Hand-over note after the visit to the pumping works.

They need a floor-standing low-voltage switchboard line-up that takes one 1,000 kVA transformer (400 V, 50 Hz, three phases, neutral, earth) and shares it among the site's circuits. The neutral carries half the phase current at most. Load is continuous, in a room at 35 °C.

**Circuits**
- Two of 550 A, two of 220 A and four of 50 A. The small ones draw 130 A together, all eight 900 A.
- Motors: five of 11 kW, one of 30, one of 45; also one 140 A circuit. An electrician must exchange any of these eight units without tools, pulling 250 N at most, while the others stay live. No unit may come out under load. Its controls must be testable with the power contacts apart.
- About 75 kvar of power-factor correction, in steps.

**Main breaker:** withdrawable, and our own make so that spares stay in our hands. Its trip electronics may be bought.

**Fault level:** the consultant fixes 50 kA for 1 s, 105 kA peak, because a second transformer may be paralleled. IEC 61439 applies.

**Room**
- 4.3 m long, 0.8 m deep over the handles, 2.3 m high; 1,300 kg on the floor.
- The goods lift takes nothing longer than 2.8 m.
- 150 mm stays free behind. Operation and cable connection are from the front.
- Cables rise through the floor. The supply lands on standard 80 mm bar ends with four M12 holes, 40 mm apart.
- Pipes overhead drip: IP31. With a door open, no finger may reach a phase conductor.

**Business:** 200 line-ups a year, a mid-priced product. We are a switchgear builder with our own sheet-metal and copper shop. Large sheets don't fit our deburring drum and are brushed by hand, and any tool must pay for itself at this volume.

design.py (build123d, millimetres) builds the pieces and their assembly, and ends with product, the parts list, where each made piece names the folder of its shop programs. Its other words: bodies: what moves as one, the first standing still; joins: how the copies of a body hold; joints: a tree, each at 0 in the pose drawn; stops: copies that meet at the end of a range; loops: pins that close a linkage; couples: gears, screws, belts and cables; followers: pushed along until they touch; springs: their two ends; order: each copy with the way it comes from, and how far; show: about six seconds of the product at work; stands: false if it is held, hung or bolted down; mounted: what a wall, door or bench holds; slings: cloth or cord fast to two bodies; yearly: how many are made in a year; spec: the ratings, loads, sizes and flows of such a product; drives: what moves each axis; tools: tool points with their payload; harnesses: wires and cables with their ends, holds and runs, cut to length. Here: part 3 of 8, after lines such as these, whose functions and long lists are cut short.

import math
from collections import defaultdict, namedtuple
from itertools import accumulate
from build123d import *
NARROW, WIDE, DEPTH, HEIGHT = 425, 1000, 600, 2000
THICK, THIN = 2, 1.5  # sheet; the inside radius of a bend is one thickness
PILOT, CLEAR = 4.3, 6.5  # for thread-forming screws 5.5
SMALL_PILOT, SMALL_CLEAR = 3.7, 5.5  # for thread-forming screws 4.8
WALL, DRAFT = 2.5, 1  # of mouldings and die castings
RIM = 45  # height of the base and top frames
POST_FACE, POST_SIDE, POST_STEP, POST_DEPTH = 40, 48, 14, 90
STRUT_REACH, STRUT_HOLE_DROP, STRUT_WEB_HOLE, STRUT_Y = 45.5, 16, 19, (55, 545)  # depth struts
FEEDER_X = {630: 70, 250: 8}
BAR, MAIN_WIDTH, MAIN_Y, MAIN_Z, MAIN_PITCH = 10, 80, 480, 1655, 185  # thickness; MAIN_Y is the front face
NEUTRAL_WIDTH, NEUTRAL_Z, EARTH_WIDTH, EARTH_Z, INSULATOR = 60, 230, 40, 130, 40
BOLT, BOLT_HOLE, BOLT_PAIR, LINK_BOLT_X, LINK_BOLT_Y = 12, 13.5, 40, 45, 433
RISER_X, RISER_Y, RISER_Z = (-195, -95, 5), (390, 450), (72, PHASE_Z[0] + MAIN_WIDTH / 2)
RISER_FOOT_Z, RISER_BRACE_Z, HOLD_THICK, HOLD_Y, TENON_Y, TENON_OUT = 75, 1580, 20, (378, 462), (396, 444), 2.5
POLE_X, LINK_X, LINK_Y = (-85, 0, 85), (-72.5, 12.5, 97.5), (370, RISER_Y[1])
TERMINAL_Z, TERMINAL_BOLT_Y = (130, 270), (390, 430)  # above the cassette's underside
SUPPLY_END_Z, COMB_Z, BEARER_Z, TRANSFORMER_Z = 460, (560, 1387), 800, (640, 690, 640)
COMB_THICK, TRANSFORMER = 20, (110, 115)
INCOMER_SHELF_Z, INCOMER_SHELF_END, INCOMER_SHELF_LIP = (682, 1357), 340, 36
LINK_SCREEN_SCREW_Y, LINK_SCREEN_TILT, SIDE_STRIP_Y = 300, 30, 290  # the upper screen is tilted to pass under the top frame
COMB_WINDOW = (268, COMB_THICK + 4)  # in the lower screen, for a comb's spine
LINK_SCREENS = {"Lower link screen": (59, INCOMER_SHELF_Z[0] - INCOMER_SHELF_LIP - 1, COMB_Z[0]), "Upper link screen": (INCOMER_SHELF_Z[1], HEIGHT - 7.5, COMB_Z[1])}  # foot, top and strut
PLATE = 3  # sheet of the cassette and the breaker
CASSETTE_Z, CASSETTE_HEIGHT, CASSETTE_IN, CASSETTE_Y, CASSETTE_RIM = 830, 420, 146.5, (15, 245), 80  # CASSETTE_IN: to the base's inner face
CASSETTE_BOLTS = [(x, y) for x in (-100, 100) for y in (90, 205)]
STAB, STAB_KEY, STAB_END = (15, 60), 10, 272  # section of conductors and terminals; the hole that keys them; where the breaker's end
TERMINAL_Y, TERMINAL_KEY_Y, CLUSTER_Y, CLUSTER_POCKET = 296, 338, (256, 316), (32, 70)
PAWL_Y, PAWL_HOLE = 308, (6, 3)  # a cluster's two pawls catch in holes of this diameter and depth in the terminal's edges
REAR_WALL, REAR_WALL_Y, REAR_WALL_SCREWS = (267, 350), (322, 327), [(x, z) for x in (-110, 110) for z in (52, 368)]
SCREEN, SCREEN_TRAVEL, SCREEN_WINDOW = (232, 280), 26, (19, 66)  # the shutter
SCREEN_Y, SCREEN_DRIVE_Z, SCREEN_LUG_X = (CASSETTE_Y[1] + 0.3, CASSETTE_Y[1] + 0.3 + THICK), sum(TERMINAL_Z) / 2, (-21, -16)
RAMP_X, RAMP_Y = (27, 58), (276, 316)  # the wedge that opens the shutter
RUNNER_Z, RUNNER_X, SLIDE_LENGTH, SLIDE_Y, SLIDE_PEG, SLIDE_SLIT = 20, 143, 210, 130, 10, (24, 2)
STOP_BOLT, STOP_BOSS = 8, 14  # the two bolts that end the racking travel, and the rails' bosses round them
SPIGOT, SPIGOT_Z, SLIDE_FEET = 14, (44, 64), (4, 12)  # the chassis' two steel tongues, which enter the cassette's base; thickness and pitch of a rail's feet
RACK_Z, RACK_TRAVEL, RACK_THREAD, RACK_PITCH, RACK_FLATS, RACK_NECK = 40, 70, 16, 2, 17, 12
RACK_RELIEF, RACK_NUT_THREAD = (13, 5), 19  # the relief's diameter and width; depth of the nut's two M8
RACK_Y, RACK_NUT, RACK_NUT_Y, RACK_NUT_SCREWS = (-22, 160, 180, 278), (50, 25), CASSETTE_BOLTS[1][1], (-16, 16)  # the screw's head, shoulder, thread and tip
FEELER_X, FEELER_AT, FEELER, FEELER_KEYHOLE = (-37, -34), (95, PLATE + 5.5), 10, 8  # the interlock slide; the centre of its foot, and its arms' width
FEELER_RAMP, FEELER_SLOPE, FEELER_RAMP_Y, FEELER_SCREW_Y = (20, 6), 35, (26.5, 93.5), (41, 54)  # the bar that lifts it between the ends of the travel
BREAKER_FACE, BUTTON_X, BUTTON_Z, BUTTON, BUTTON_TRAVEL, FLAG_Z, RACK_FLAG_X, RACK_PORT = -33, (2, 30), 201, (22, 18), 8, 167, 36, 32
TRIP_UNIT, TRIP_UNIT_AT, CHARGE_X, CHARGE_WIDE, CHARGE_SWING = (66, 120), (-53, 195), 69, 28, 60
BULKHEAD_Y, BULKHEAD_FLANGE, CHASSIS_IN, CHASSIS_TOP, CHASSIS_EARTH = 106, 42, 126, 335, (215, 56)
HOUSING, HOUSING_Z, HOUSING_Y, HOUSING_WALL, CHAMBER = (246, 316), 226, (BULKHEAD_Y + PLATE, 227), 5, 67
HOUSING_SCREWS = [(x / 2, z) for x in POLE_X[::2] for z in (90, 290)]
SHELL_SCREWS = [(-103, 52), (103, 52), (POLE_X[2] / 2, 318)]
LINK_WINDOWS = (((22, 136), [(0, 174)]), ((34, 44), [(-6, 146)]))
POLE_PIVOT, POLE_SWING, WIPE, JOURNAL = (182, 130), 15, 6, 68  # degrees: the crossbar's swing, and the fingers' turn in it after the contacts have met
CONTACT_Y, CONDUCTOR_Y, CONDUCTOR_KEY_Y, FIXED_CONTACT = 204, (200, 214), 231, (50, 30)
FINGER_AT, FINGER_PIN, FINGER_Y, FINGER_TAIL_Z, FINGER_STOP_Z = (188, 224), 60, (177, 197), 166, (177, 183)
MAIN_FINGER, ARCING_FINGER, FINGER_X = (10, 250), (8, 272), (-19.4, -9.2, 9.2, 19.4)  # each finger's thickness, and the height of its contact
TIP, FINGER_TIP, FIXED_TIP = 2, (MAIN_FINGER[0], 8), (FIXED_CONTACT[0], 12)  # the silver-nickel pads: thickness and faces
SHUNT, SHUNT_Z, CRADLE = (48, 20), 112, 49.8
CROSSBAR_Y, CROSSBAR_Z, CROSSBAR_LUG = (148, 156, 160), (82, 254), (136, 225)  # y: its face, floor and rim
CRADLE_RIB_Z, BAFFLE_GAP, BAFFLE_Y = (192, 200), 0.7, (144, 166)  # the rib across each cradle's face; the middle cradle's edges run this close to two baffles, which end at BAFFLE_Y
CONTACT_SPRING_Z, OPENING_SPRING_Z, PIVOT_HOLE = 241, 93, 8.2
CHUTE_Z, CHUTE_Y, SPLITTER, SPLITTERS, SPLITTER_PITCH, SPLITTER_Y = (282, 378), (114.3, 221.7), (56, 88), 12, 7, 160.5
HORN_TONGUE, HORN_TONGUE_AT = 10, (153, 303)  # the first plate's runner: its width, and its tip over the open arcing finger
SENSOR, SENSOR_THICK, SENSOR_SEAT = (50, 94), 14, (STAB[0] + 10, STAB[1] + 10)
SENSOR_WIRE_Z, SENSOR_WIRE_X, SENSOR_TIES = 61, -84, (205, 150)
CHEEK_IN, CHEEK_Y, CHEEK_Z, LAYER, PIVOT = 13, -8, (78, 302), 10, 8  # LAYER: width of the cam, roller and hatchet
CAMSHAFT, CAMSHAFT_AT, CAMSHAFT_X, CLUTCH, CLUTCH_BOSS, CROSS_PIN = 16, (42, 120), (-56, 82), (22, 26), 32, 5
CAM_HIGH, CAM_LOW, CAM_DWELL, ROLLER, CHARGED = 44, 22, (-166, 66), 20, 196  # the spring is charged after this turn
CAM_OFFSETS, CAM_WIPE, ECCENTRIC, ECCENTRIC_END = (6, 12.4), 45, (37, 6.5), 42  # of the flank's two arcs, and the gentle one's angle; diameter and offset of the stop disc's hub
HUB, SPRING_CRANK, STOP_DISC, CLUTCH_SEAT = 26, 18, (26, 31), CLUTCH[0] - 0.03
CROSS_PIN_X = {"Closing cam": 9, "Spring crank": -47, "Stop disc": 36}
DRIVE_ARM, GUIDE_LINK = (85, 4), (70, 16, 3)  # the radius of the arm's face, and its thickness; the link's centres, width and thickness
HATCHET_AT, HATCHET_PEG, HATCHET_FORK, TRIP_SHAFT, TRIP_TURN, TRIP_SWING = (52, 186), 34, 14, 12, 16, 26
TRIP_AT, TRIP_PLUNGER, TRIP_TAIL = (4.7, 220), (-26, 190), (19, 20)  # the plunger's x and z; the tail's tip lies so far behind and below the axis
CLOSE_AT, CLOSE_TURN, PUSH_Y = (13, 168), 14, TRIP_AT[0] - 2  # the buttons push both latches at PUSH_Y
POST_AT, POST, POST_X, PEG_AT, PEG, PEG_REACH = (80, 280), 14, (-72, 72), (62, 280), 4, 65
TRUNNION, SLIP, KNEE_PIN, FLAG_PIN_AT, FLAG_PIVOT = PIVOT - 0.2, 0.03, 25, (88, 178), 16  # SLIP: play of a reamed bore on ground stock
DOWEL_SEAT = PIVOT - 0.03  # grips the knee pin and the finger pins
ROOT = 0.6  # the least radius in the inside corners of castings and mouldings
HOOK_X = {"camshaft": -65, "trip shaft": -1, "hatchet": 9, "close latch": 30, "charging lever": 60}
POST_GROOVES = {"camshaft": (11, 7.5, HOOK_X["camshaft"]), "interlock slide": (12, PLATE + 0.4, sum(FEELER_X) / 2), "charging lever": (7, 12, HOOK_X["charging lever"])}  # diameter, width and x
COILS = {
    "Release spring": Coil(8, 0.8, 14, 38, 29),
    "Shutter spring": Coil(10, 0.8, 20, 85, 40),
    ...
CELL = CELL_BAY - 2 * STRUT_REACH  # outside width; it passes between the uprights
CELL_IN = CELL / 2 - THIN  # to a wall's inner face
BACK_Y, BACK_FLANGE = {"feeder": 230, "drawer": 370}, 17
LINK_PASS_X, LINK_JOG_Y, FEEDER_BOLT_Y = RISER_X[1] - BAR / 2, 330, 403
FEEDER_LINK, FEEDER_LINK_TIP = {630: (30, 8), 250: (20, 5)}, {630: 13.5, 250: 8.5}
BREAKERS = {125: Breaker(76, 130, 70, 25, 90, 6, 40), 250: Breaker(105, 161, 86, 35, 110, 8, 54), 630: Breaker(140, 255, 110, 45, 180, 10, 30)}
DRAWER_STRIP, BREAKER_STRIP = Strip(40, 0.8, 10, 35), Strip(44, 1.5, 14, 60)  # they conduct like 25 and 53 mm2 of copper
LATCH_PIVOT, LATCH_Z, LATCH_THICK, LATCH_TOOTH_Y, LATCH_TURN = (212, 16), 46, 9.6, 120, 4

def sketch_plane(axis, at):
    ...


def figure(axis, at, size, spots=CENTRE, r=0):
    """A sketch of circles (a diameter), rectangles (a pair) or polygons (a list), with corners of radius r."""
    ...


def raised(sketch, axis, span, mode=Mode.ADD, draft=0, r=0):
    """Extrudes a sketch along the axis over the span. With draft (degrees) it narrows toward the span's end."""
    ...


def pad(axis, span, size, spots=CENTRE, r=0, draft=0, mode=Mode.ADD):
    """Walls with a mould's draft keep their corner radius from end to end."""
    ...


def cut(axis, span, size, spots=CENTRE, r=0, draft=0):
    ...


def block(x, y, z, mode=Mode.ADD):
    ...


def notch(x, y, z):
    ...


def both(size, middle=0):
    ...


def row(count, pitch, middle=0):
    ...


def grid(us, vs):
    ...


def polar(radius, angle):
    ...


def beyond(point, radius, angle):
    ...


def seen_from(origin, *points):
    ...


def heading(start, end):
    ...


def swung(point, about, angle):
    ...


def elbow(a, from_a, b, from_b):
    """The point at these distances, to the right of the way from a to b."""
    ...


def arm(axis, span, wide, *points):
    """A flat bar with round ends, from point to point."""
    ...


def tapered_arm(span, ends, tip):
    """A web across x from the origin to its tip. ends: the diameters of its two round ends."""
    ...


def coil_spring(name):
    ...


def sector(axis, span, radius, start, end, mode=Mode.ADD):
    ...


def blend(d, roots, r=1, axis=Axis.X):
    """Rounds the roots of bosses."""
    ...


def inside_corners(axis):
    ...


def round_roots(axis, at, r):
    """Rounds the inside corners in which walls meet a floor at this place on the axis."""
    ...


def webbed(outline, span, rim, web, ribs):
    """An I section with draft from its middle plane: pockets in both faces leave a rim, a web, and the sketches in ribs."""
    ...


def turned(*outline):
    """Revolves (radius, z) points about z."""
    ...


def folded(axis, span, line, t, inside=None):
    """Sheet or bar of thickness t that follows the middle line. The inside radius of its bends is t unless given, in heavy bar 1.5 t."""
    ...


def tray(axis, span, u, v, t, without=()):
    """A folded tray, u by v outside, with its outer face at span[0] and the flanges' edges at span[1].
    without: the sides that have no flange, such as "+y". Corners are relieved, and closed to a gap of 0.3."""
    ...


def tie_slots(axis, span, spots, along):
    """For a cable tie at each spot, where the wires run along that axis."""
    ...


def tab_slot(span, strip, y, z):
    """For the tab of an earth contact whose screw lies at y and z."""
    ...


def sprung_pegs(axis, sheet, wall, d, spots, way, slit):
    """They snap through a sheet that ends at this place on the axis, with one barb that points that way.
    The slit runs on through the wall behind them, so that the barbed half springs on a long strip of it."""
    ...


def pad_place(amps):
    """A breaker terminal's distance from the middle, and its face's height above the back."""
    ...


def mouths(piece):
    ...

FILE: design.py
def riser_hold(foot=False, short=False):
    """Its tenons stand through the cell's walls; its ribs lengthen the creepage path. The risers pass through it, or stand in it if it is the foot. A short one ends just beyond them."""
    side, tenon, half = (HOLD_Y[1] - HOLD_Y[0]) / 2, (TENON_Y[1] - TENON_Y[0]) / 2, HOLD_THICK / 2
    quarter = [(CELL / 2 + TENON_OUT, tenon), (CELL_IN, tenon), (CELL_IN, tenon + 4), (CELL_IN - 24, side)]
    end = [(x, -y) for x, y in quarter[::-1]] + quarter
    right = grid([RISER_X[2] + 28], both(2 * side)) if short else end
    slot, risers = (BAR + 0.2, RISER_Y[1] - RISER_Y[0] + 0.2), grid(RISER_X, [0])
    ribs = [figure("z", 0, (BAR + 12, 2 * side), risers), figure("z", 0, (5, 2 * side), grid(row(8, 50, 30), [0])), figure("z", 0, (16, 2 * side), grid(both(CELL), [0]))]
    with BuildPart() as part:
        webbed(figure("z", 0, right + [(-x, -y) for x, y in end]), (-half, half), 6, 6, ribs)
        cut("z", ((RISER_Z[0] - RISER_FOOT_Z) * foot, half), slot, risers, draft=-DRAFT)
        if not foot:
            cut("z", (0, -half), slot, risers, draft=-DRAFT)
    return part.part


def make_riser_support():
    return riser_hold()


def make_riser_brace():
    return riser_hold(short=True)


def make_riser_foot():
    return riser_hold(foot=True)


def feeder_link(amps, phase):
    """From a breaker's line terminal, the origin, back through the plate to the left side of its riser."""
    (wide, t), (reach, high), d = FEEDER_LINK[amps], pad_place(amps), BREAKERS[amps].screw + 1
    x, y = FEEDER_X[amps] - reach, BACK_Y["feeder"] - high
    side, way, end = RISER_X[phase] - BAR / 2 - t / 2 - x, LINK_PASS_X - t / 2 - x, FEEDER_BOLT_Y + 15 - y
    jog = [(way, -t / 2), (way, LINK_JOG_Y - y), (side, LINK_JOG_Y - y)] if side > way else [(side, -t / 2)]
    with BuildPart() as part:
        folded("z", both(wide), [(FEEDER_LINK_TIP[amps], -t / 2), *jog, (side, end)], t)
        cut("y", (-t, 0), d)
        cut("x", both(t, side), d, [(FEEDER_BOLT_Y - y, 0)])
    return part.part


def make_feeder_link_250_l1():
    return feeder_link(250, 0)


def make_feeder_link_250_l2():
    return feeder_link(250, 1)


def make_feeder_link_250_l3():
    return feeder_link(250, 2)


def make_feeder_link_630_l1():
    return feeder_link(630, 0)


def make_feeder_link_630_l2():
    return feeder_link(630, 1)


def make_feeder_link_630_l3():
    return feeder_link(630, 2)


def make_neutral_insulator():
    with BuildPart() as part:
        pad("z", (0, INSULATOR), 32)
        pad("z", (12, 28), [polar(20, 45 * k) for k in range(8)])
        cut("z", (0, 14), 8)
        cut("z", (INSULATOR - 14, INSULATOR), 8)
    return part.part


def make_current_transformer():
    """Its window takes a bar 80 x 10."""
    with BuildPart() as part:
        pad("z", (0, 30), TRANSFORMER, r=8)
        mouths("Current transformer")
        cut("z", (0, 30), (BAR + 0.5, MAIN_WIDTH + 0.5))
        cut("z", (0, 30), 64)
        for side in (1, -1):  # the bar clamps
            block((side * BAR / 2, side * 40), (side * 30, side * 38), (30, 38))
            block((side * BAR / 2, side * 40), (-side * 30, -side * 38), (30, 38))
    return part.part


# ---------------------------------------------------------------- incomer


def make_incomer_shelf():
    """Welded into the front uprights; it parts the breaker's room from those above and below"""
    with BuildPart() as part:
        tray("z", (0, -INCOMER_SHELF_LIP), both(NARROW - 2 * POST_STEP), (THICK, INCOMER_SHELF_END), THIN)
    return part.part


def link_screen(foot, top, strut):
    """Keeps fingers from the links behind each of the incomer's doors"""
    half, front, face = NARROW / 2 - STRUT_REACH - THICK / 2, LINK_SCREEN_SCREW_Y - 40, INCOMER_SHELF_END - 2 * THICK
    with BuildPart() as part:
        folded("z", (0, top - foot), [(-half, front), (-half, face), (half, face), (half, front)], THICK)
        cut("x", both(NARROW), CLEAR, [(LINK_SCREEN_SCREW_Y, strut - STRUT_HOLE_DROP - foot)])
        cut("y", both(THICK, face), (80, 6), grid(row(3, 95), row(5, 20, 80)), r=3)
        if strut < CASSETTE_Z:
            cut("y", both(THICK, face), COMB_WINDOW, [(0, strut + COMB_THICK / 2 - foot)], r=3)
    return part.part


def make_lower_link_screen():
    return link_screen(*LINK_SCREENS["Lower link screen"])


def make_upper_link_screen():
    return link_screen(*LINK_SCREENS["Upper link screen"])


def make_side_strip():
    """An angle from deck to roof, welded to the struts' outer face, x = 0. It shuts the slot beside the link screens"""
    t, reach = THIN / 2, STRUT_REACH - POST_STEP - 2
    with BuildPart() as part:
        folded("z", (RIM + 2, HEIGHT - 2 * THICK), [(-t, -25), (-t, 0), (reach, 0)], THIN)
        for z in (*COMB_Z, BEARER_Z):
            notch((-THIN, reach), (-5, t), (z - 29, z + 26))
        for z in INCOMER_SHELF_Z:
            notch((-THIN, reach), (-5, t), (z - INCOMER_SHELF_LIP - 1, z + 1.5))
    return part.part


def make_breaker_bearer():
    """Welded across two depth struts"""
    t, high = THICK / 2, CASSETTE_Z - BEARER_Z
    with BuildPart() as part:
        folded("x", both(NARROW - 2 * POST_STEP - 12), [(-29, -high), (-29, -t), (29, -t), (29, -high)], THICK)
        cut("z", (-THICK, 0), CLEAR, [(x, 0) for x, _ in CASSETTE_BOLTS[::2]])
        cut("z", (-THICK, 0), (58, 26), r=13)  # for the heads under the racking nut
    return part.part


# ---------------------------------------------------------------- the air breaker's cassette

STABS = grid(POLE_X, TERMINAL_Z)
RAMP_SCREWS, RAMP_RUN = grid([sum(FEELER_X) / 2], FEELER_SCREW_Y), FEELER_RAMP[1] / math.tan(math.radians(FEELER_SLOPE))
SLIDE_PEGS = grid(row(3, 66), [0])
RACK_STOP = (BULKHEAD_Y + 3 * PLATE - RACK_TRAVEL - STOP_BOLT / 2, RUNNER_Z + PLATE / 2)  # a bolt at each side, which the breaker's runner meets
RAIL_FEET = (SLIDE_FEET[0], RACK_STOP[1] - PLATE - 4), grid(row(17, SLIDE_FEET[1]), [(PLATE - RACK_STOP[1] - 4) / 2])


def cassette_tray(way):
    tray("z", (0, way * CASSETTE_RIM), both(2 * (CASSETTE_IN + PLATE)), CASSETTE_Y, PLATE, without=["-y"])
    cut("y", (CASSETTE_Y[1] - PLATE, CASSETTE_Y[1]), CLEAR, [(x, way * z) for x, z in REAR_WALL_SCREWS[::2]])


def make_cassette_base():
    with BuildPart() as part:
        cassette_tray(1)
        cut("z", (0, PLATE), 6, CASSETTE_BOLTS)  # M6
        cut("z", (0, PLATE), 8.5, grid(RACK_NUT_SCREWS, [RACK_NUT_Y]))
        cut("z", (0, PLATE), SMALL_CLEAR, RAMP_SCREWS)
        cut("y", CASSETTE_Y, RACK_THREAD + 4, [(0, RACK_Z)])
        cut("y", CASSETTE_Y, (PLATE + 1.4, SPIGOT_Z[1] - SPIGOT_Z[0] + 1), grid(both(2 * CHASSIS_IN + PLATE), [sum(SPIGOT_Z) / 2 - 0.4]))
        cut("x", both(NARROW), SLIDE_PEG, [(SLIDE_Y + y, RACK_STOP[1]) for y, _ in SLIDE_PEGS])
        cut("x", both(NARROW), STOP_BOLT, [RACK_STOP])  # M8
    return part.part


def make_cassette_hood():
    """The arcs' gas leaves through its windows."""
    with BuildPart() as part:
        cassette_tray(-1)
        cut("z", (-PLATE, 0), (56, 100), grid(POLE_X, [SPLITTER_Y]), r=8)
    return part.part


def make_cassette_side():
    """Spot welded to base and hood; the origin lies at half height. The round holes take a sling."""
    long, y = CASSETTE_Y[1] - CASSETTE_Y[0] - 2 * PLATE, sum(CASSETTE_Y) / 2 - PLATE
    with BuildPart() as part:
        pad("x", both(PLATE), (long, CASSETTE_HEIGHT - 2 * CASSETTE_RIM + 60), [(y, 0)], r=6)
        cut("x", both(PLATE), (24, 110), grid(row(3, 45, y + 25), [0]), r=6)
        cut("x", both(PLATE), 22, grid([45], both(200)))
    return part.part


def make_cassette_rail():
    """The breaker's runner slides in its groove; its split pegs snap into the base, whose inner face is x = 0, and its feet stand on the base's floor.
    Its ends are alike, so that it serves both sides."""
    floor, stops = RUNNER_X + 0.3 - CASSETTE_IN, grid(both(2 * (SLIDE_Y - RACK_STOP[0])), [0])
    with BuildPart() as part:
        pad("x", (0, -13), (SLIDE_LENGTH, 10.4), r=1.5, draft=0.5)
        pad("x", (0, -13), STOP_BOSS, stops, draft=0.5)
        cut("x", (-13, floor), (SLIDE_LENGTH + 2, PLATE + 0.4), draft=0.5)
        fillet(inside_corners(Axis.Y), ROOT)
        pad("x", (-PLATE - 1, -12.5), *RAIL_FEET, draft=0.5)
        sprung_pegs("x", PLATE, floor, SLIDE_PEG, SLIDE_PEGS, (0, 1), SLIDE_SLIT)
        cut("x", (-13, 0), STOP_BOLT + 0.6, stops, draft=0.5)
    return part.part


def make_cassette_back(seated=True):
    """Moulded round the six terminals and through their holes. The shutter slides on its pockets' rims, between two ribs."""
    front, (floor, back), rim, middle = CASSETTE_Y[1], REAR_WALL_Y, SCREEN_Y[1] + 0.3, [(0, CASSETTE_HEIGHT / 2)]
    inside, lug = tuple(size - 8 for size in REAR_WALL), [(sum(SCREEN_LUG_X) / 2, SCREEN_DRIVE_Z)]
    with BuildPart() as part:
        pad("y", (front, back), REAR_WALL, middle, r=8, draft=0.5)
        cut("y", (front, floor), inside, middle, r=4, draft=0.5)
        round_roots(Axis.Y, floor, 2)
        pad("y", (front, floor), (inside[0] + 1, 3.5), grid([0], both(SCREEN[1] + 4.5, middle[0][1])), draft=-0.5)
        pad("y", (front, floor), 12, REAR_WALL_SCREWS, draft=-0.5)
        pad("y", (front, floor), (3.5, 30), REAR_WALL_SCREWS, draft=-0.5)
        cut("y", (front, front + 32), PILOT + 0.3, REAR_WALL_SCREWS, draft=0.5)
        pad("y", (rim, floor), tuple(size + 7 for size in CLUSTER_POCKET), STABS, r=5.5, draft=-0.5)
        pad("y", (rim, floor), (SCREEN_LUG_X[1] - SCREEN_LUG_X[0], 76), lug, draft=-0.5)
        pad("y", (front - 4, rim), (SCREEN_LUG_X[1] - SCREEN_LUG_X[0] - 0.2, 10), lug, draft=-0.5)
        cut("y", (rim, floor), CLUSTER_POCKET, STABS, r=2, draft=0.5)
        fillet(part.edges(Select.LAST).group_by(Axis.Y)[-1], 1.5)
        cut("y", (front, RACK_Y[-1] + 4), (RACK_THREAD + 4, RACK_THREAD + 4), [(0, RACK_Z)], draft=DRAFT)
        pad("y", (back, 2 * TERMINAL_KEY_Y - floor - 2), (inside[0], 5), grid([0], [at for z in TERMINAL_Z for at in both(STAB[1] + 5, z)]), r=2, draft=DRAFT)  # ribs tie the seats together
        stab_seats((floor, back, 2 * TERMINAL_KEY_Y - floor), TERMINAL_KEY_Y, TERMINAL_Z * seated)
    return part.part


def stab_seats(y, key_y, heights):
    """Six collars on a wall; at these heights they are moulded round their bars. y: the wall's two faces and the collars' end."""
    pad("y", y[1:], SENSOR_SEAT, STABS, r=5, draft=0.5)
    for x, z in grid(POLE_X, heights):
        cut("y", (y[0] - BAR, y[2]), STAB, [(x, z)])
        pad("x", both(STAB[0], x), STAB_KEY, [(key_y, z)])


def stab(y, holes):
    """A copper bar on edge. holes: {diameter: [y]}."""
    with BuildPart() as part:
        pad("y", y, STAB)
        for d, places in holes.items():
            cut("x", both(STAB[0]), d, grid(places, [0]))
    return part.part


def make_cassette_terminal():
    bar, (d, deep) = stab((TERMINAL_Y, LINK_Y[1]), {STAB_KEY: [TERMINAL_KEY_Y], BOLT: TERMINAL_BOLT_Y}), PAWL_HOLE
    with BuildPart() as part:
        add(bar)
        for edge in both(STAB[1]):
            cut("z", both(2 * deep, edge), d, [(0, PAWL_Y)])
    return part.part


def make_finger_cluster():
    """Ten fingers in a cage; leaf springs press them on the terminal at one end and the breaker's conductor at the other. The cage's two steel pawls keep it on the terminal."""
    half, edge, y, fingers = STAB[0] / 2, STAB[1] / 2, sum(CLUSTER_Y) / 2, row(5, 12)
    end = [(half + 5, 30), (half + 3, 30), (half, 26), (half, 16), (half + 1, 12)]
    with BuildPart() as part:
        for side in (1, -1):
            for z in fingers:
                pad("z", both(11, z), [(side * x, y + way * along) for way in (1, -1) for x, along in end[::way]][::side])
            pad("y", both(44, y), (1.5, 8), grid([side * (half + 5.75)], fingers))
            block(both(12), (y, PAWL_Y + 5), (side * edge, side * (edge + 1)))
            pad("x", both(4), [(PAWL_Y - 2.2, side * edge), (PAWL_Y - 2.2, side * (edge - 0.8)), (PAWL_Y + 2.2, side * edge)][::side])
        pad("y", both(12, y), (STAB[0] + 15, STAB[1] + 8), r=2)
    return part.part


def make_cassette_shutter():
    """Drawn open. When the breaker's wedge leaves it, its spring moves the windows off the clusters."""
    coil, sheet = COILS["Shutter spring"], (0, THICK)
    seat, end = SCREEN_LUG_X[0] - coil.fitted, SCREEN_LUG_X[1] + SCREEN_TRAVEL + 2
    with BuildPart() as part:
        pad("y", sheet, SCREEN, [(SCREEN_TRAVEL / 2 - 0.5, CASSETTE_HEIGHT / 2)], r=4)
        cut("y", sheet, SCREEN_WINDOW, STABS, r=2)
        notch((RAMP_X[0] - 2, RAMP_X[1]), sheet, both(12, SCREEN_DRIVE_Z))
        notch((seat, end), sheet, both(coil.outer + 2, SCREEN_DRIVE_Z))
        block((seat, SCREEN_LUG_X[0] - 3), sheet, both(coil.outer - 2.5, SCREEN_DRIVE_Z))
    return part.part


def make_shutter_spring():
    return coil_spring("Shutter spring")


def make_interlock_ramp():
    """Lies on the cassette's base. Except with the breaker right in or right out, it lifts the interlock slide."""
    (wide, high), (front, rear) = FEELER_RAMP, FEELER_RAMP_Y
    with BuildPart() as part:
        pad("x", both(wide, sum(FEELER_X) / 2), [(front, 0), (rear, 0), (rear - RAMP_RUN, high), (front + RAMP_RUN, high)])
        cut("z", (0, high), 5, RAMP_SCREWS)  # M5
    return part.part


def make_racking_nut():
    """The origin lies on the screw's axis."""
    foot = PLATE - RACK_Z
    with BuildPart() as part:
        pad("z", (foot, RACK_THREAD), RACK_NUT)
        cut("y", both(RACK_NUT[1]), RACK_THREAD)
        cut("z", (foot, foot + RACK_NUT_THREAD), 8, grid(RACK_NUT_SCREWS, [0]))  # M8
        cut("z", (foot, foot + RACK_NUT_THREAD + 4), 6.8, grid(RACK_NUT_SCREWS, [0]))
    return part.part


def make_racking_screw():
    """From hexagon bar, along z. The crank's socket takes its head, and its neck bears in the bulkhead."""
    head, shoulder, thread_from, tip = RACK_Y
    r, root, neck = RACK_THREAD / 2, RACK_RELIEF[0] / 2, both(PLATE + 0.2, BULKHEAD_Y + PLATE / 2)
    with BuildPart() as part:
        pad("z", (head, neck[0]), hexagon(RACK_FLATS))
        pad("z", (head, neck[0]), RACK_FLATS - 1, draft=-45, mode=Mode.INTERSECT)
        pad("z", neck, RACK_NECK)
        pad("z", (neck[1], shoulder), hexagon(RACK_FLATS))
        turned((0, shoulder), (r, shoulder), (r, thread_from - RACK_RELIEF[1]), (root, thread_from - RACK_RELIEF[1]), (root, thread_from), (r, thread_from), (r, tip - 1.5), (root, tip), (0, tip))
    return part.part

# ---------------------------------------------------------------- the air breaker's poles


def make_breaker_chassis():
    """The bulkhead between mechanism and poles, with two sides whose feet are the runners. Racked in, its tongues stand in the cassette's steel, so that a fault can't tip it out.
    The flange at the bulkhead's foot bears the racking screw's thrust."""
    low, high = SPIGOT_Z
    t, face, rear = PLATE / 2, (BULKHEAD_Y, HOUSING_Y[0]), CASSETTE_Y[1] - PLATE
    x, knee = CHASSIS_IN + t, RUNNER_Z + 2 * PLATE
    with BuildPart() as part:
        folded("z", (knee + 2, CHASSIS_TOP), [(-x, rear), (-x, BULKHEAD_Y + t), (x, BULKHEAD_Y + t), (x, rear)], PLATE)
        folded("x", both(2 * CHASSIS_IN - 4 * PLATE), [(BULKHEAD_Y + t, knee + PLATE), (BULKHEAD_Y + t, RUNNER_Z + t), (BULKHEAD_Y + BULKHEAD_FLANGE, RUNNER_Z + t)], PLATE)
        for side in (1, -1):
            folded("y", (BULKHEAD_Y + 3 * PLATE, rear), [(side * x, knee + PLATE), (side * x, RUNNER_Z + t), (side * RUNNER_X, RUNNER_Z + t)], PLATE)
            pad("x", both(PLATE, side * x), [(rear, low), (rear + SPIGOT - 8, low), (rear + SPIGOT, low + 3), (rear + SPIGOT, high - 3), (rear + SPIGOT - 8, high), (rear, high)])
        cut("x", both(NARROW), [(rear, 150), (rear, CHASSIS_TOP), (160, CHASSIS_TOP)])
        cut("x", both(NARROW), 20, [(140, CHASSIS_TOP - 25)])  # for a sling
        cut("x", (0, NARROW), 6, [CHASSIS_EARTH])  # M6
        tab_slot((0, NARROW), BREAKER_STRIP, *CHASSIS_EARTH)
        tie_slots("x", (-NARROW, 0), grid(SENSOR_TIES, [SENSOR_WIRE_Z]), "y")
        for window in LINK_WINDOWS:
            cut("y", face, *window, r=3)
        cut("y", face, CLEAR, HOUSING_SCREWS)
        cut("y", face, 6, SHELL_SCREWS)  # M6
        cut("y", face, 14, [(SENSOR_WIRE_X, SENSOR_WIRE_Z - 6)])
        cut("y", face, (RACK_NECK + 0.3, 2 * RACK_NECK + 0.3), [(0, RACK_Z + RACK_NECK / 2)], r=(RACK_NECK + 0.3) / 2)
        cut("y", face, RACK_FLATS + 4, [(0, RACK_Z + RACK_FLATS)])  # keyhole
    return part.part


def pole_housing(face):
    """One half, from the parting to its outer face: three chambers with double walls between them, ledges for the chutes, and vents above."""
    parting, high, middle = POLE_PIVOT[0], HOUSING[1], [HOUSING_Z]
    floor, between = face - math.copysign(HOUSING_WALL, face - parting), both(POLE_X[2])
    pad("y", (parting, face), HOUSING, grid([0], middle), r=6, draft=0.5)
    cut("y", (parting, floor), (CHAMBER, high - 2 * HOUSING_WALL), grid(POLE_X, middle), r=2, draft=0.5)
    cut("y", (parting, floor), (10, high / 2 - 2 * HOUSING_WALL), grid(between, both(high / 2, HOUSING_Z)), r=2, draft=0.5)
    pad("y", (floor, parting), (13, 5), grid([x for pole in POLE_X for x in both(CHAMBER - 10, pole)], [CHUTE_Z[0] - 2.5]), draft=0.5)
    cut("y", (parting, floor), (CHAMBER - 19, 3 * HOUSING_WALL), grid(POLE_X, [HOUSING_Z + high / 2]), draft=DRAFT)
    for x in between:
        cut("x", both(POLE_X[2] - CHAMBER + 2, x), JOURNAL + 0.3, [POLE_PIVOT])
    cut("y", (floor, face), CLEAR, HOUSING_SCREWS, draft=0.5)
    return floor, grid(between, middle)


def baffle(end, z, edge):
    """Across the middle chamber, from its front wall to y = end; its hollow side follows the swing of the cradle's edge at that height."""
    with BuildPart() as part:
        pad("y", (HOUSING_Y[0] + HOUSING_WALL, end), (CHAMBER + 2, z[1] - z[0]), [(0, sum(z) / 2)], draft=0.5)
        cut("x", both(2 * CHAMBER), 2 * (math.dist((CROSSBAR_Y[0], edge), POLE_PIVOT) + BAFFLE_GAP), [POLE_PIVOT])
    return part.part


def make_front_housing():
    """Seats the opening springs. Ribs brace the journals' seats; two pads stop the crossbar when it has opened.
    With its two baffles the middle cradle shuts the arc's room off from the drive arms and their windows."""
    low, high = CROSSBAR_Z
    baffles = [baffle(BAFFLE_Y[0], (high - 18, high + 4), high), baffle(BAFFLE_Y[1], (low - 12, low + 1), low)]
    parting, face, (stop_y, stop_z) = POLE_PIVOT[0], HOUSING_Y[0], swung((CROSSBAR_Y[0], CROSSBAR_Z[1]), POLE_PIVOT, POLE_SWING)
    seat, seats = CROSSBAR_Y[0] - COILS["Opening spring"].fitted, grid(POLE_X[::2], [OPENING_SPRING_Z])
    with BuildPart() as part:
        floor, dowels = pole_housing(face)
        cut("y", (parting, parting - 12), 5.3, dowels, draft=0.5)
        add(baffles)
        pad("y", (floor, CROSSBAR_Y[0] - 10), (CHAMBER + 2, HOUSING_WALL), grid(POLE_X[::2], both(JOURNAL / 2, POLE_PIVOT[1])), draft=DRAFT)
        pad("y", (floor, stop_y), (40, 6), grid(POLE_X[::2], [stop_z]), r=2, draft=DRAFT)
        for window in LINK_WINDOWS:
            cut("y", (floor, face), *window, r=3, draft=DRAFT)
        cut("y", (floor, face), CLEAR, SHELL_SCREWS[2:], draft=0.5)
        pad("y", (floor, seat), 18, seats, draft=DRAFT)
        pad("y", (seat, seat + 6), 9, seats, draft=8)
    return part.part


def make_rear_housing(seated=True):
    """Moulded round the upper conductors; the lower ones are potted into it with epoxy, which keys through their holes. Its wedge opens the cassette's shutter."""
    parting, face, (left, right) = POLE_PIVOT[0], HOUSING_Y[1], RAMP_X
    with BuildPart() as wedge:
        pad("y", (face, RAMP_Y[1]), (4 * right, 7), [(0, SCREEN_DRIVE_Z)], draft=0.5)
        pad("z", both(8, SCREEN_DRIVE_Z), [(left, face), (right + 0.2, face), (right - 0.35, RAMP_Y[0]), (right - SCREEN_TRAVEL - 1, RAMP_Y[1]), (left + 1, RAMP_Y[1])], mode=Mode.INTERSECT)
    with BuildPart() as part:
        floor, dowels = pole_housing(face)
        pad("y", (parting, parting - 6), 5, dowels, draft=0.5)
        pad("y", (CONDUCTOR_Y[1], floor), FIXED_CONTACT, grid(POLE_X, MAIN_FINGER[1:]), draft=-DRAFT)
        stab_seats((floor, face, face + SENSOR_THICK), CONDUCTOR_KEY_Y, TERMINAL_Z[1:] * seated)
        cut("y", (face + SENSOR_THICK, floor), tuple(size + 0.1 for size in STAB), grid(POLE_X, TERMINAL_Z[:1]), draft=-0.5)
        add(wedge.part)
    return part.part


def make_lower_conductor():
    return stab((CONDUCTOR_Y[0], STAB_END), {STAB_KEY: [CONDUCTOR_KEY_Y]})


def make_upper_conductor():
    return stab((CONDUCTOR_Y[1], STAB_END), {STAB_KEY: [CONDUCTOR_KEY_Y]})


def make_fixed_contact():
    """Brazed across the upper conductor's end. The origin is the middle of its tip's face."""
    with BuildPart() as part:
        pad("y", (TIP, CONDUCTOR_Y[1] - CONTACT_Y), FIXED_CONTACT)
    return part.part


def contact_tip(face):
    with BuildPart() as part:
        pad("y", (0, TIP), face, r=1)
    return part.part


def make_fixed_tip():
    return contact_tip(FIXED_TIP)


def make_finger_tip():
    return contact_tip(FINGER_TIP)


def make_arc_runner():
    """Brazed round the upper conductor's corner. The arcing finger parts from it last, and its horn leads the arc into the chute. The origin lies on its face, in line with the conductor."""
    back, top, foot = CONDUCTOR_Y[1] - CONTACT_Y, STAB[1] / 2, MAIN_FINGER[1] + FIXED_CONTACT[1] / 2 - TERMINAL_Z[1]
    with BuildPart() as part:
        pad("x", both(STAB[0]), [(0, foot), (back, foot), (back, top), (back + 6, top), (back + 6, top + 35), (back + 2, top + 35), (3, top + 2), (0, 10)])
    return part.part


def contact_finger(finger, horn, tip=0, land=6):
    """The pivot is x. Its tail is twice as long as the way to the main contact, so that the force of a fault's current loop presses the contact shut.
    Its spring sits in the notch; horn: its outline above the contact; tip and land: the thickness and height of the pad that is brazed on."""
    t, ((face, z), (front, tail), (rear, _)) = finger[0], seen_from(FINGER_AT, (CONTACT_Y, finger[1]), *grid(FINGER_Y, [FINGER_TAIL_Z]))
    coil = COILS["Contact spring"]
    with BuildPart() as part:
        pad("x", both(t), [(front, tail), (rear, tail), (rear, -16), (face - 3, -4), (face - 3, z - 8), *grid([face - tip], both(land, z)), *((u, z + v) for u, v in horn), (front, z + horn[-1][1] - 2 * (horn[-1][0] - front))])
        notch(both(t), (front, CROSSBAR_Y[1] + coil.fitted - FINGER_AT[0]), both(coil.outer + 2, CONTACT_SPRING_Z - FINGER_AT[1]))
        cut("x", both(t), PIVOT_HOLE)
    return part.part


def make_main_finger():
    return contact_finger(MAIN_FINGER, [(10, 10), (-9, 10)], TIP, FINGER_TIP[1])


def make_arcing_finger():
    return contact_finger(ARCING_FINGER, [(8, 27), (3, 27)])


def make_pole_shunt():
    """Copper braid, press-welded at both ends: a strand is brazed under each finger, and the forked end to the lower conductor."""
    (wide, t), y, end = SHUNT, sum(FINGER_Y) / 2, HOUSING_Y[1] - HOUSING_WALL
    with BuildPart() as part:
        folded("x", both(wide), [(y, FINGER_TAIL_Z), (y, SHUNT_Z), (end, SHUNT_Z)], t, inside=CONDUCTOR_Y[0] - FINGER_Y[1])
        notch(both(STAB[0]), (CONDUCTOR_Y[0], end), both(STAB[1], TERMINAL_Z[0]))
    return part.part


def crossbar_rim():
    """In the side view, from the bottom up."""
    ears = grid([FINGER_AT[0] + 13], both(22, FINGER_AT[1]))
    return seen_from(POLE_PIVOT, (CROSSBAR_Y[2], CROSSBAR_Z[0] + 8), *grid(POLE_PIVOT[:1], (POLE_PIVOT[1] - JOURNAL / 2 - 2, CRADLE_RIB_Z[1] + 2)), *ears, (CROSSBAR_Y[2], CROSSBAR_Z[1] - 8))


def make_crossbar(bored=True):
    """Three cradles for the fingers, joined by two journals that fill their bores in the walls between the poles; the pivot is x. The fingers' tails lie on its ribs while the contacts are open. The middle cradle has the arms' lug."""
    (face, floor, rim), (low, high) = ([at - origin for at in places] for places, origin in zip((CROSSBAR_Y, CROSSBAR_Z), POLE_PIVOT))
    (lug, ear), edge, (cos, sin) = seen_from(POLE_PIVOT, CROSSBAR_LUG, FINGER_AT), crossbar_rim(), polar(1, WIPE)
    cradles, wide, back = grid(POLE_X, [(low + high) / 2]), CHAMBER - 1.4, max(edge)[0]
    rib = ear[0] - (FINGER_AT[0] - FINGER_Y[0] + (FINGER_AT[1] - FINGER_STOP_Z[0]) * sin) / cos
    with BuildPart() as eye:
        pad("y", (face, lug[0] - 12), (LAYER + 0.2, 60), [(0, lug[1])], draft=0.5)
        pad("x", both(2 * LAYER), [(floor, lug[1] - 36), (floor, lug[1] + 22), (lug[0] - 11, lug[1] + 9), (lug[0] - 11, lug[1] - 9)], r=5, mode=Mode.INTERSECT)
    with BuildPart() as part:
        pad("y", (back, face), (wide, high - low), cradles, r=5, draft=0.5)
        pad("y", (face, face - 10), (wide - 4, CRADLE_RIB_Z[1] - CRADLE_RIB_Z[0]), grid(POLE_X, [sum(CRADLE_RIB_Z) / 2 - POLE_PIVOT[1]]), r=2, draft=DRAFT)
        cut("x", both(NARROW), [(rim, low), (back + 1, low), (back + 1, high), (rim, high), *edge[::-1]])
        for x in both(POLE_X[2]):
            with BuildPart(mode=Mode.PRIVATE) as journal:
                for end in both(JOURNAL):
                    pad("y", (0, end), (POLE_X[2] - wide + 10, 2 * JOURNAL), [(x, 0)], draft=0.5)
                    cut("y", (end, end / 6), (10, 12), grid([x], row(3, 18)), r=2, draft=DRAFT)
                pad("x", both(NARROW), JOURNAL, mode=Mode.INTERSECT)
                notch(both(NARROW), (JOURNAL / 2 - 0.2, JOURNAL), both(JOURNAL))  # a flat for the ejectors
            add(journal.part)
        cut("y", (back, floor), (CRADLE, high - low - 10), cradles, r=2, draft=0.5)
        pad("y", (rib, floor), (CRADLE + 2, FINGER_STOP_Z[1] - FINGER_STOP_Z[0]), grid(POLE_X, [sum(FINGER_STOP_Z) / 2 - POLE_PIVOT[1]]), draft=-DRAFT)
        add(eye.part)
        if bored:
            cut("x", both(NARROW), PIVOT, [lug])
            cut("x", both(NARROW), DOWEL_SEAT, [ear])
        pad("y", (floor, floor + 6), 5, grid([pole + x for pole in POLE_X for x in (0, *FINGER_X)], [CONTACT_SPRING_Z - POLE_PIVOT[1]]), draft=5)
        pad("y", (face, face - 6), 9, grid(POLE_X[::2], [OPENING_SPRING_Z - POLE_PIVOT[1]]), draft=8)
    return part.part


def make_contact_spring():
    return coil_spring("Contact spring")


def make_opening_spring():
    return coil_spring("Opening spring")


def chute_block():
    with BuildPart() as part:
        pad("z", (0, CHUTE_Z[1] - CHUTE_Z[0]), (CHAMBER - 1.6, CHUTE_Y[1] - CHUTE_Y[0]), [(0, sum(CHUTE_Y) / 2 - SPLITTER_Y)], r=2, draft=0.5)
    return part.part


def make_chute_case():
    """Two cheeks, grooved for the splitter plates, under a slotted roof. The origin lies under the middle of the stack."""
    high, blank = CHUTE_Z[1] - CHUTE_Z[0], chute_block()
    with BuildPart() as part:
        add(blank)
        cut("z", (0, high - 4), (SPLITTER[0] - 5, CHUTE_Y[1]), draft=0.5)
        cut("z", (SPLITTER[1] + 0.2, 0), (SPLITTER[0] + 0.2, THICK + 0.2), grid([0], row(SPLITTERS, SPLITTER_PITCH)), draft=-0.5)
        cut("z", (high - 4, high), (46, 4), grid([0], row(SPLITTERS + 1, SPLITTER_PITCH, SPLITTER_PITCH)), r=1.5, draft=DRAFT)
    return part.part


def make_splitter_plate():
    """The arc is drawn up its notch, and split between the plates."""
    flank = [(18, 0), (11, 22), (2, 48), (2, 58)]
    with BuildPart() as part:
        pad("y", both(THICK), SPLITTER, [(0, SPLITTER[1] / 2)], r=1)
        cut("y", both(THICK), flank + [(-x, z) for x, z in flank[::-1]])
    return part.part


def make_runner_plate():
    """The chute's first plate. Its tongue takes the arc's root from the open arcing finger and leads it forward, under the whole stack."""
    ((tip, z),) = seen_from((row(SPLITTERS, SPLITTER_PITCH, SPLITTER_Y)[0], CHUTE_Z[0]), HORN_TONGUE_AT)
    with BuildPart() as part:
        pad("y", both(THICK), SPLITTER, [(0, SPLITTER[1] / 2)], r=1)
        notch(both(36), both(THICK), (0, z + 10))
        folded("x", both(HORN_TONGUE), [(0, z + 10), (0, z), (tip, z)], THICK)
    return part.part


def make_current_sensor():
    with BuildPart() as part:
        pad("y", (0, SENSOR_THICK), SENSOR, r=14)
        cut("y", (0, SENSOR_THICK), tuple(size + 0.2 for size in SENSOR_SEAT), r=5)
        mouths("Current sensor")
    return part.part


# ---------------------------------------------------------------- the air breaker's mechanism
# Strokes of the lever turn the camshaft through a roller clutch, and a second clutch keeps it from running back. Just past the closing
# spring's dead centre the stop disc lands on the close latch. Freed by the on button, the cam lifts the roller, whose pin lifts the crossbar's arms.
# The guide links keep the roller between cam and arms only while the hatchet lies on the trip shaft, so the breaker trips free at any angle of the cam.
# The links pull 18 from the hatchet's pivot and its blade is 58 long, so that the trip shaft bears 145 N and turns under 15 N at the plunger.

OPEN_LUG = swung(CROSSBAR_LUG, POLE_PIVOT, POLE_SWING)
HATCHET_RIM, LATCH_TILT = math.dist(HATCHET_AT, TRIP_AT) - 0.3, heading(TRIP_AT, HATCHET_AT)
KNEE, OPEN_KNEE, TRIPPED_KNEE = (elbow(CAMSHAFT_AT, cam + ROLLER / 2, lug, DRIVE_ARM[0] + PIVOT / 2) for cam, lug in ((CAM_HIGH, CROSSBAR_LUG), (CAM_LOW, OPEN_LUG), (CAM_HIGH, OPEN_LUG)))
ANCHOR = elbow(KNEE, GUIDE_LINK[0], OPEN_KNEE, GUIDE_LINK[0])
HATCHET_TURN = round(heading(HATCHET_AT, elbow(HATCHET_AT, math.dist(HATCHET_AT, ANCHOR), TRIPPED_KNEE, GUIDE_LINK[0])) - heading(HATCHET_AT, ANCHOR), 1)
HOOKS = {
    "camshaft": beyond(CAMSHAFT_AT, SPRING_CRANK, heading(CAMSHAFT_AT, POST_AT)),
    "trip shaft": (TRIP_AT[0], PEG_AT[1] - math.sqrt(PEG_REACH**2 - (PEG_AT[0] - TRIP_AT[0]) ** 2)),
    "hatchet": elbow(PEG_AT, PEG_REACH, HATCHET_AT, HATCHET_PEG),
    "close latch": elbow(CLOSE_AT, 61, PEG_AT, PEG_REACH),
    "charging lever": elbow(POST_AT, COILS["Lever spring"].fitted - COILS["Lever spring"].wire - (POST_GROOVES["charging lever"][0] + PEG) / 2, CAMSHAFT_AT, 30),
}
CHEEK_OUT, BETWEEN_CHEEKS, SHOULDERS = CHEEK_IN + PLATE, both(2 * CHEEK_IN - 0.4), both(2 * CHEEK_IN - 0.8)
LATCH_X = (CHEEK_OUT + 0.2, CHEEK_OUT + 0.2 + LATCH_THICK)
LATCH_PEG, LEVER_PEG = (LATCH_X[1], HOOK_X["close latch"] + 4), (-3, HOOK_X["charging lever"] - CHARGE_X - 3)


def spring_peg(axis, span, at):
    pad(axis, span, PEG, [at])
    pad(axis, (span[1], span[1] + math.copysign(2, span[1] - span[0])), PEG + 2, [at])
    blend(PEG, span, ROOT, getattr(Axis, axis.upper()))


def arc_slot(span, wide, start, about, angle):
    with BuildSketch(sketch_plane("x", span[0])) as sketch:
        with BuildLine(mode=Mode.PRIVATE):
            way = CenterArc(about, math.dist(start, about), heading(about, start), angle)
        SlotArc(way, wide)
    raised(sketch.sketch, "x", span, Mode.SUBTRACT)


def mechanism_cheek(side):
    """Its foot takes two of the screws that hold the breaker together."""
    x, y, web = side * (CHEEK_IN + PLATE / 2), BULKHEAD_Y - PLATE / 2, (0, side * CHEEK_OUT)
    with BuildPart() as part:
        folded("z", CHEEK_Z, [(x, CHEEK_Y), (x, y), (side * 53, y)], PLATE)
        fillet(part.edges().filter_by(Axis.X).group_by(Axis.Y)[0], 20)
        cut("y", both(PLATE, y), 6, HOUSING_SCREWS)  # M6
        cut("x", web, PIVOT, [HATCHET_AT, TRIP_AT])
        cut("x", web, POST + 0.1, [POST_AT])
        cut("x", web, PEG, [PEG_AT])
        cut("x", web, 5, [CLOSE_AT])  # M5
        cut("x", web, CAMSHAFT + SLIP if side > 0 else CLUTCH_BOSS - 3.9, [CAMSHAFT_AT])
        arc_slot(web, CROSS_PIN + 3, FLAG_PIN_AT, POLE_PIVOT, POLE_SWING)
        if side < 0:  # for the trip shaft's finger
            cut("x", web, (27, 28), [(PUSH_Y + 10, BUTTON_Z - 3)], r=3)
        else:  # its end stops the hatchet's peg, with the blade just clear of the trip shaft
            arc_slot(web, PEG + 1, HOOKS["hatchet"], HATCHET_AT, HATCHET_TURN + 3)
    return part.part


def make_left_cheek():
    return mechanism_cheek(-1)


def make_right_cheek():
    return mechanism_cheek(1)


def make_clutch_boss():
    """Welded into the left cheek, whose outer face is z = 0."""
    with BuildPart() as part:
        pad("z", (0, CLUTCH[1] - PLATE), CLUTCH_BOSS)
        pad("z", (-PLATE, 0), CLUTCH_BOSS - 4)
        cut("z", (-PLATE, CLUTCH[1]), CLUTCH_SEAT)
    return part.part


def make_roller_clutch():
    with BuildPart() as part:
        pad("x", both(CLUTCH[1]), CLUTCH[0])
        fillet(part.edges().filter_by(GeomType.CIRCLE), 1)
        cut("x", both(CLUTCH[1]), CAMSHAFT + 0.04)
    return part.part


def make_camshaft():
    with BuildPart() as part:
        pad("x", CAMSHAFT_X, CAMSHAFT)
        cut("y", both(CAMSHAFT), CROSS_PIN, grid(CROSS_PIN_X.values(), [0]))
    return part.part


def pinned_hub(name, span, bored, roots=()):
    pad("x", span, HUB)
    blend(HUB, roots)
    if bored:
        cut("x", span, CAMSHAFT + SLIP)
        cut("y", both(2 * HUB), CROSS_PIN, [(CROSS_PIN_X[name], 0)])


def make_closing_cam(bored=True):
    """A steep arc shuts the contacts and a gentle one presses their springs; the dwell keeps them shut while the spring is charged again. Once open, the roller drops under its nose."""
    top, (gentle, steep) = CAM_DWELL[1], CAM_OFFSETS
    with BuildPart() as part:
        sector("x", both(LAYER), CAM_HIGH, *CAM_DWELL)
        with Locations((0, *polar(gentle, top))):
            sector("x", both(LAYER), CAM_HIGH - gentle, top, top + CAM_WIPE)
        pad("x", both(LAYER), 2 * (CAM_HIGH - gentle - steep), [beyond(polar(gentle, top), steep, top + CAM_WIPE)])
        cut("x", both(LAYER), ROLLER + 1, [polar(CAM_LOW + ROLLER / 2, heading(CAMSHAFT_AT, OPEN_KNEE) - CHARGED)])
        pinned_hub("Closing cam", BETWEEN_CHEEKS, bored, both(LAYER))
    return part.part


def make_spring_crank(bored=True):
    web, pin = (CAMSHAFT_X[0], CAMSHAFT_X[0] + 6), seen_from(CAMSHAFT_AT, HOOKS["camshaft"])
    with BuildPart() as part:
        arm("x", web, 18, (0, 0), *pin)
        pad("x", (web[0], HOOK_X["camshaft"] - 4), PIVOT, pin)
        pad("x", both(3, HOOK_X["camshaft"] - 5.5), PIVOT + 4, pin)
        blend(PIVOT, (web[0], HOOK_X["camshaft"] - 4))
        pinned_hub("Spring crank", (web[0], -CHEEK_IN - CLUTCH[1] - 1), bored)
    return part.part


def make_stop_disc(bored=True):
    """Its tooth lies on the close latch's hook while the spring is charged; its eccentric hub then lifts the spring flag."""
    root, tip = STOP_DISC
    with BuildPart() as part:
        pad("x", LATCH_X, 2 * root)
        pad("x", LATCH_X, [(0, 0), *(polar(radius, 180 - CHARGED - back) for radius, back in ((root - 1, 45), (tip, 12), (tip, 0)))])
        pad("x", (LATCH_X[1], ECCENTRIC_END), ECCENTRIC[0], [(ECCENTRIC[1], 0)])
        blend(ECCENTRIC[0], LATCH_X[1:], ROOT)
        pinned_hub("Stop disc", LATCH_X, bored)
        if bored:
            cut("x", (LATCH_X[1], ECCENTRIC_END), CAMSHAFT + SLIP)
    return part.part


def make_drive_arm():
    """Pinned to the crossbar's lug, with its back on the crossbar's face. The roller's pin lifts its curved face; its second pin works the position flag and bars the close latch."""
    (radius, t), back, ends = DRIVE_ARM, CROSSBAR_Y[0] - CROSSBAR_LUG[0], (222, 249)
    heel, pin = CRADLE_RIB_Z[1] + 2 - CROSSBAR_LUG[1], seen_from(CROSSBAR_LUG, FLAG_PIN_AT)
    with BuildPart() as part:
        sector("x", both(t), radius, *ends)
        pad("x", both(t), [(back, 12), (-5, 12), beyond(*pin, 9, 140), *(polar(radius, end) for end in ends), (-5, heel), (back, heel)])
        fillet(part.edges().filter_by(Axis.X), 3)
        cut("x", both(t), PIVOT)
        cut("x", both(t), CROSS_PIN, pin)
    return part.part


def make_guide_link():
    long, wide, t = GUIDE_LINK
    with BuildPart() as part:
        arm("x", both(t), wide, (0, 0), (long, 0))
        cut("x", both(t), PIVOT)
        cut("x", both(t), DOWEL_SEAT, [(long, 0)])
    return part.part


def make_cam_roller():
    with BuildPart() as part:
        pad("z", both(LAYER), ROLLER)
        chamfer(part.edges().filter_by(GeomType.CIRCLE), 0.5)
        cut("z", both(LAYER), PIVOT + 0.1)
    return part.part


def make_hatchet():
    """Anchors the guide links on a fork, which clears the cam. Its blade lies on the trip shaft, and passes through that shaft's notch when it is turned."""
    anchor, peg = seen_from(HATCHET_AT, ANCHOR, HOOKS["hatchet"])
    web, shank = both(LAYER - 2), both(LAYER + 2 * DRIVE_ARM[1] + 0.4)
    with BuildPart() as blade:
        sector("x", web, HATCHET_RIM, 175 - HATCHET_TURN, 180)
        notch(web, (-HATCHET_RIM, 0), (0, TRIP_SHAFT / 2))
    with BuildPart() as fork:
        tapered_arm(shank, (21, 14), anchor)
        cut("z", both(2 * HATCHET_RIM), (LAYER + 0.8, HATCHET_RIM), [(0, -HATCHET_FORK - HATCHET_RIM / 2)], r=2)
    with BuildPart() as part:
        add(fork.part)
        add(blade.part, rotation=(LATCH_TILT, 0, 0))
        fillet(inside_corners(Axis.X), 1)
        pad("x", SHOULDERS, 11)
        blend(11, shank, ROOT)
        pad("x", both(2 * CHEEK_OUT), TRUNNION)
        for span in zip(shank, BETWEEN_CHEEKS):
            pad("x", span, TRUNNION, [anchor])
        pad("x", (0, CHEEK_OUT), PEG, [peg])
        blend(PEG, web[1:], ROOT)
        blend(TRUNNION, (*shank, *SHOULDERS), ROOT)
        notch(shank, (7.5, HATCHET_RIM), both(HATCHET_RIM))  # the gate's land
    return part.part


def make_trip_shaft():
    """A half shaft. The off button pushes its paddle, the trip unit's plunger the finger on it, and the interlock slide lifts that finger's tail; a spring pulls at the upper arm."""
    (peg,), left, (reach, drop) = seen_from(TRIP_AT, HOOKS["trip shaft"]), (SHOULDERS[0], -LAYER / 2 - 1), TRIP_TAIL
    foot, top, end = TRIP_PLUNGER[1] - 4 - TRIP_AT[1], 6 - drop, FEELER_X[0] - 1
    with BuildPart() as gap:
        pad("z", both(2 * TRIP_SHAFT), (LAYER, TRIP_SHAFT), [(0, TRIP_SHAFT / 2)], r=ROOT)
    with BuildPart() as part:
        pad("x", SHOULDERS, TRIP_SHAFT)
        block(SHOULDERS, (-TRIP_SHAFT / 2, 0), (-3, 1.5))  # the gate's pad
        block(left, both(PEG), (foot, peg[1]))
        pad("x", left, PEG + 2, [peg])
        fillet(inside_corners(Axis.X), ROOT)
        pad("y", both(PEG), [(left[0], foot), (left[0], top), (end, top), (end, -drop), (TRIP_PLUNGER[0] - 6, -drop), (TRIP_PLUNGER[0] - 4, foot)])
        fillet(inside_corners(Axis.Y), 1)
        block((end, FEELER_X[1] + 1), (0, reach), (-drop, top))
        pad("x", both(2 * CHEEK_OUT), TRUNNION)
        blend(TRUNNION, SHOULDERS, ROOT)
        with Locations(*(Rot(LATCH_TILT - turn, 0, 0) for turn in (TRIP_TURN, TRIP_SWING))):
            add(gap.part, mode=Mode.SUBTRACT)
        spring_peg("x", (left[1], HOOK_X["trip shaft"] + 4), peg)
    return part.part
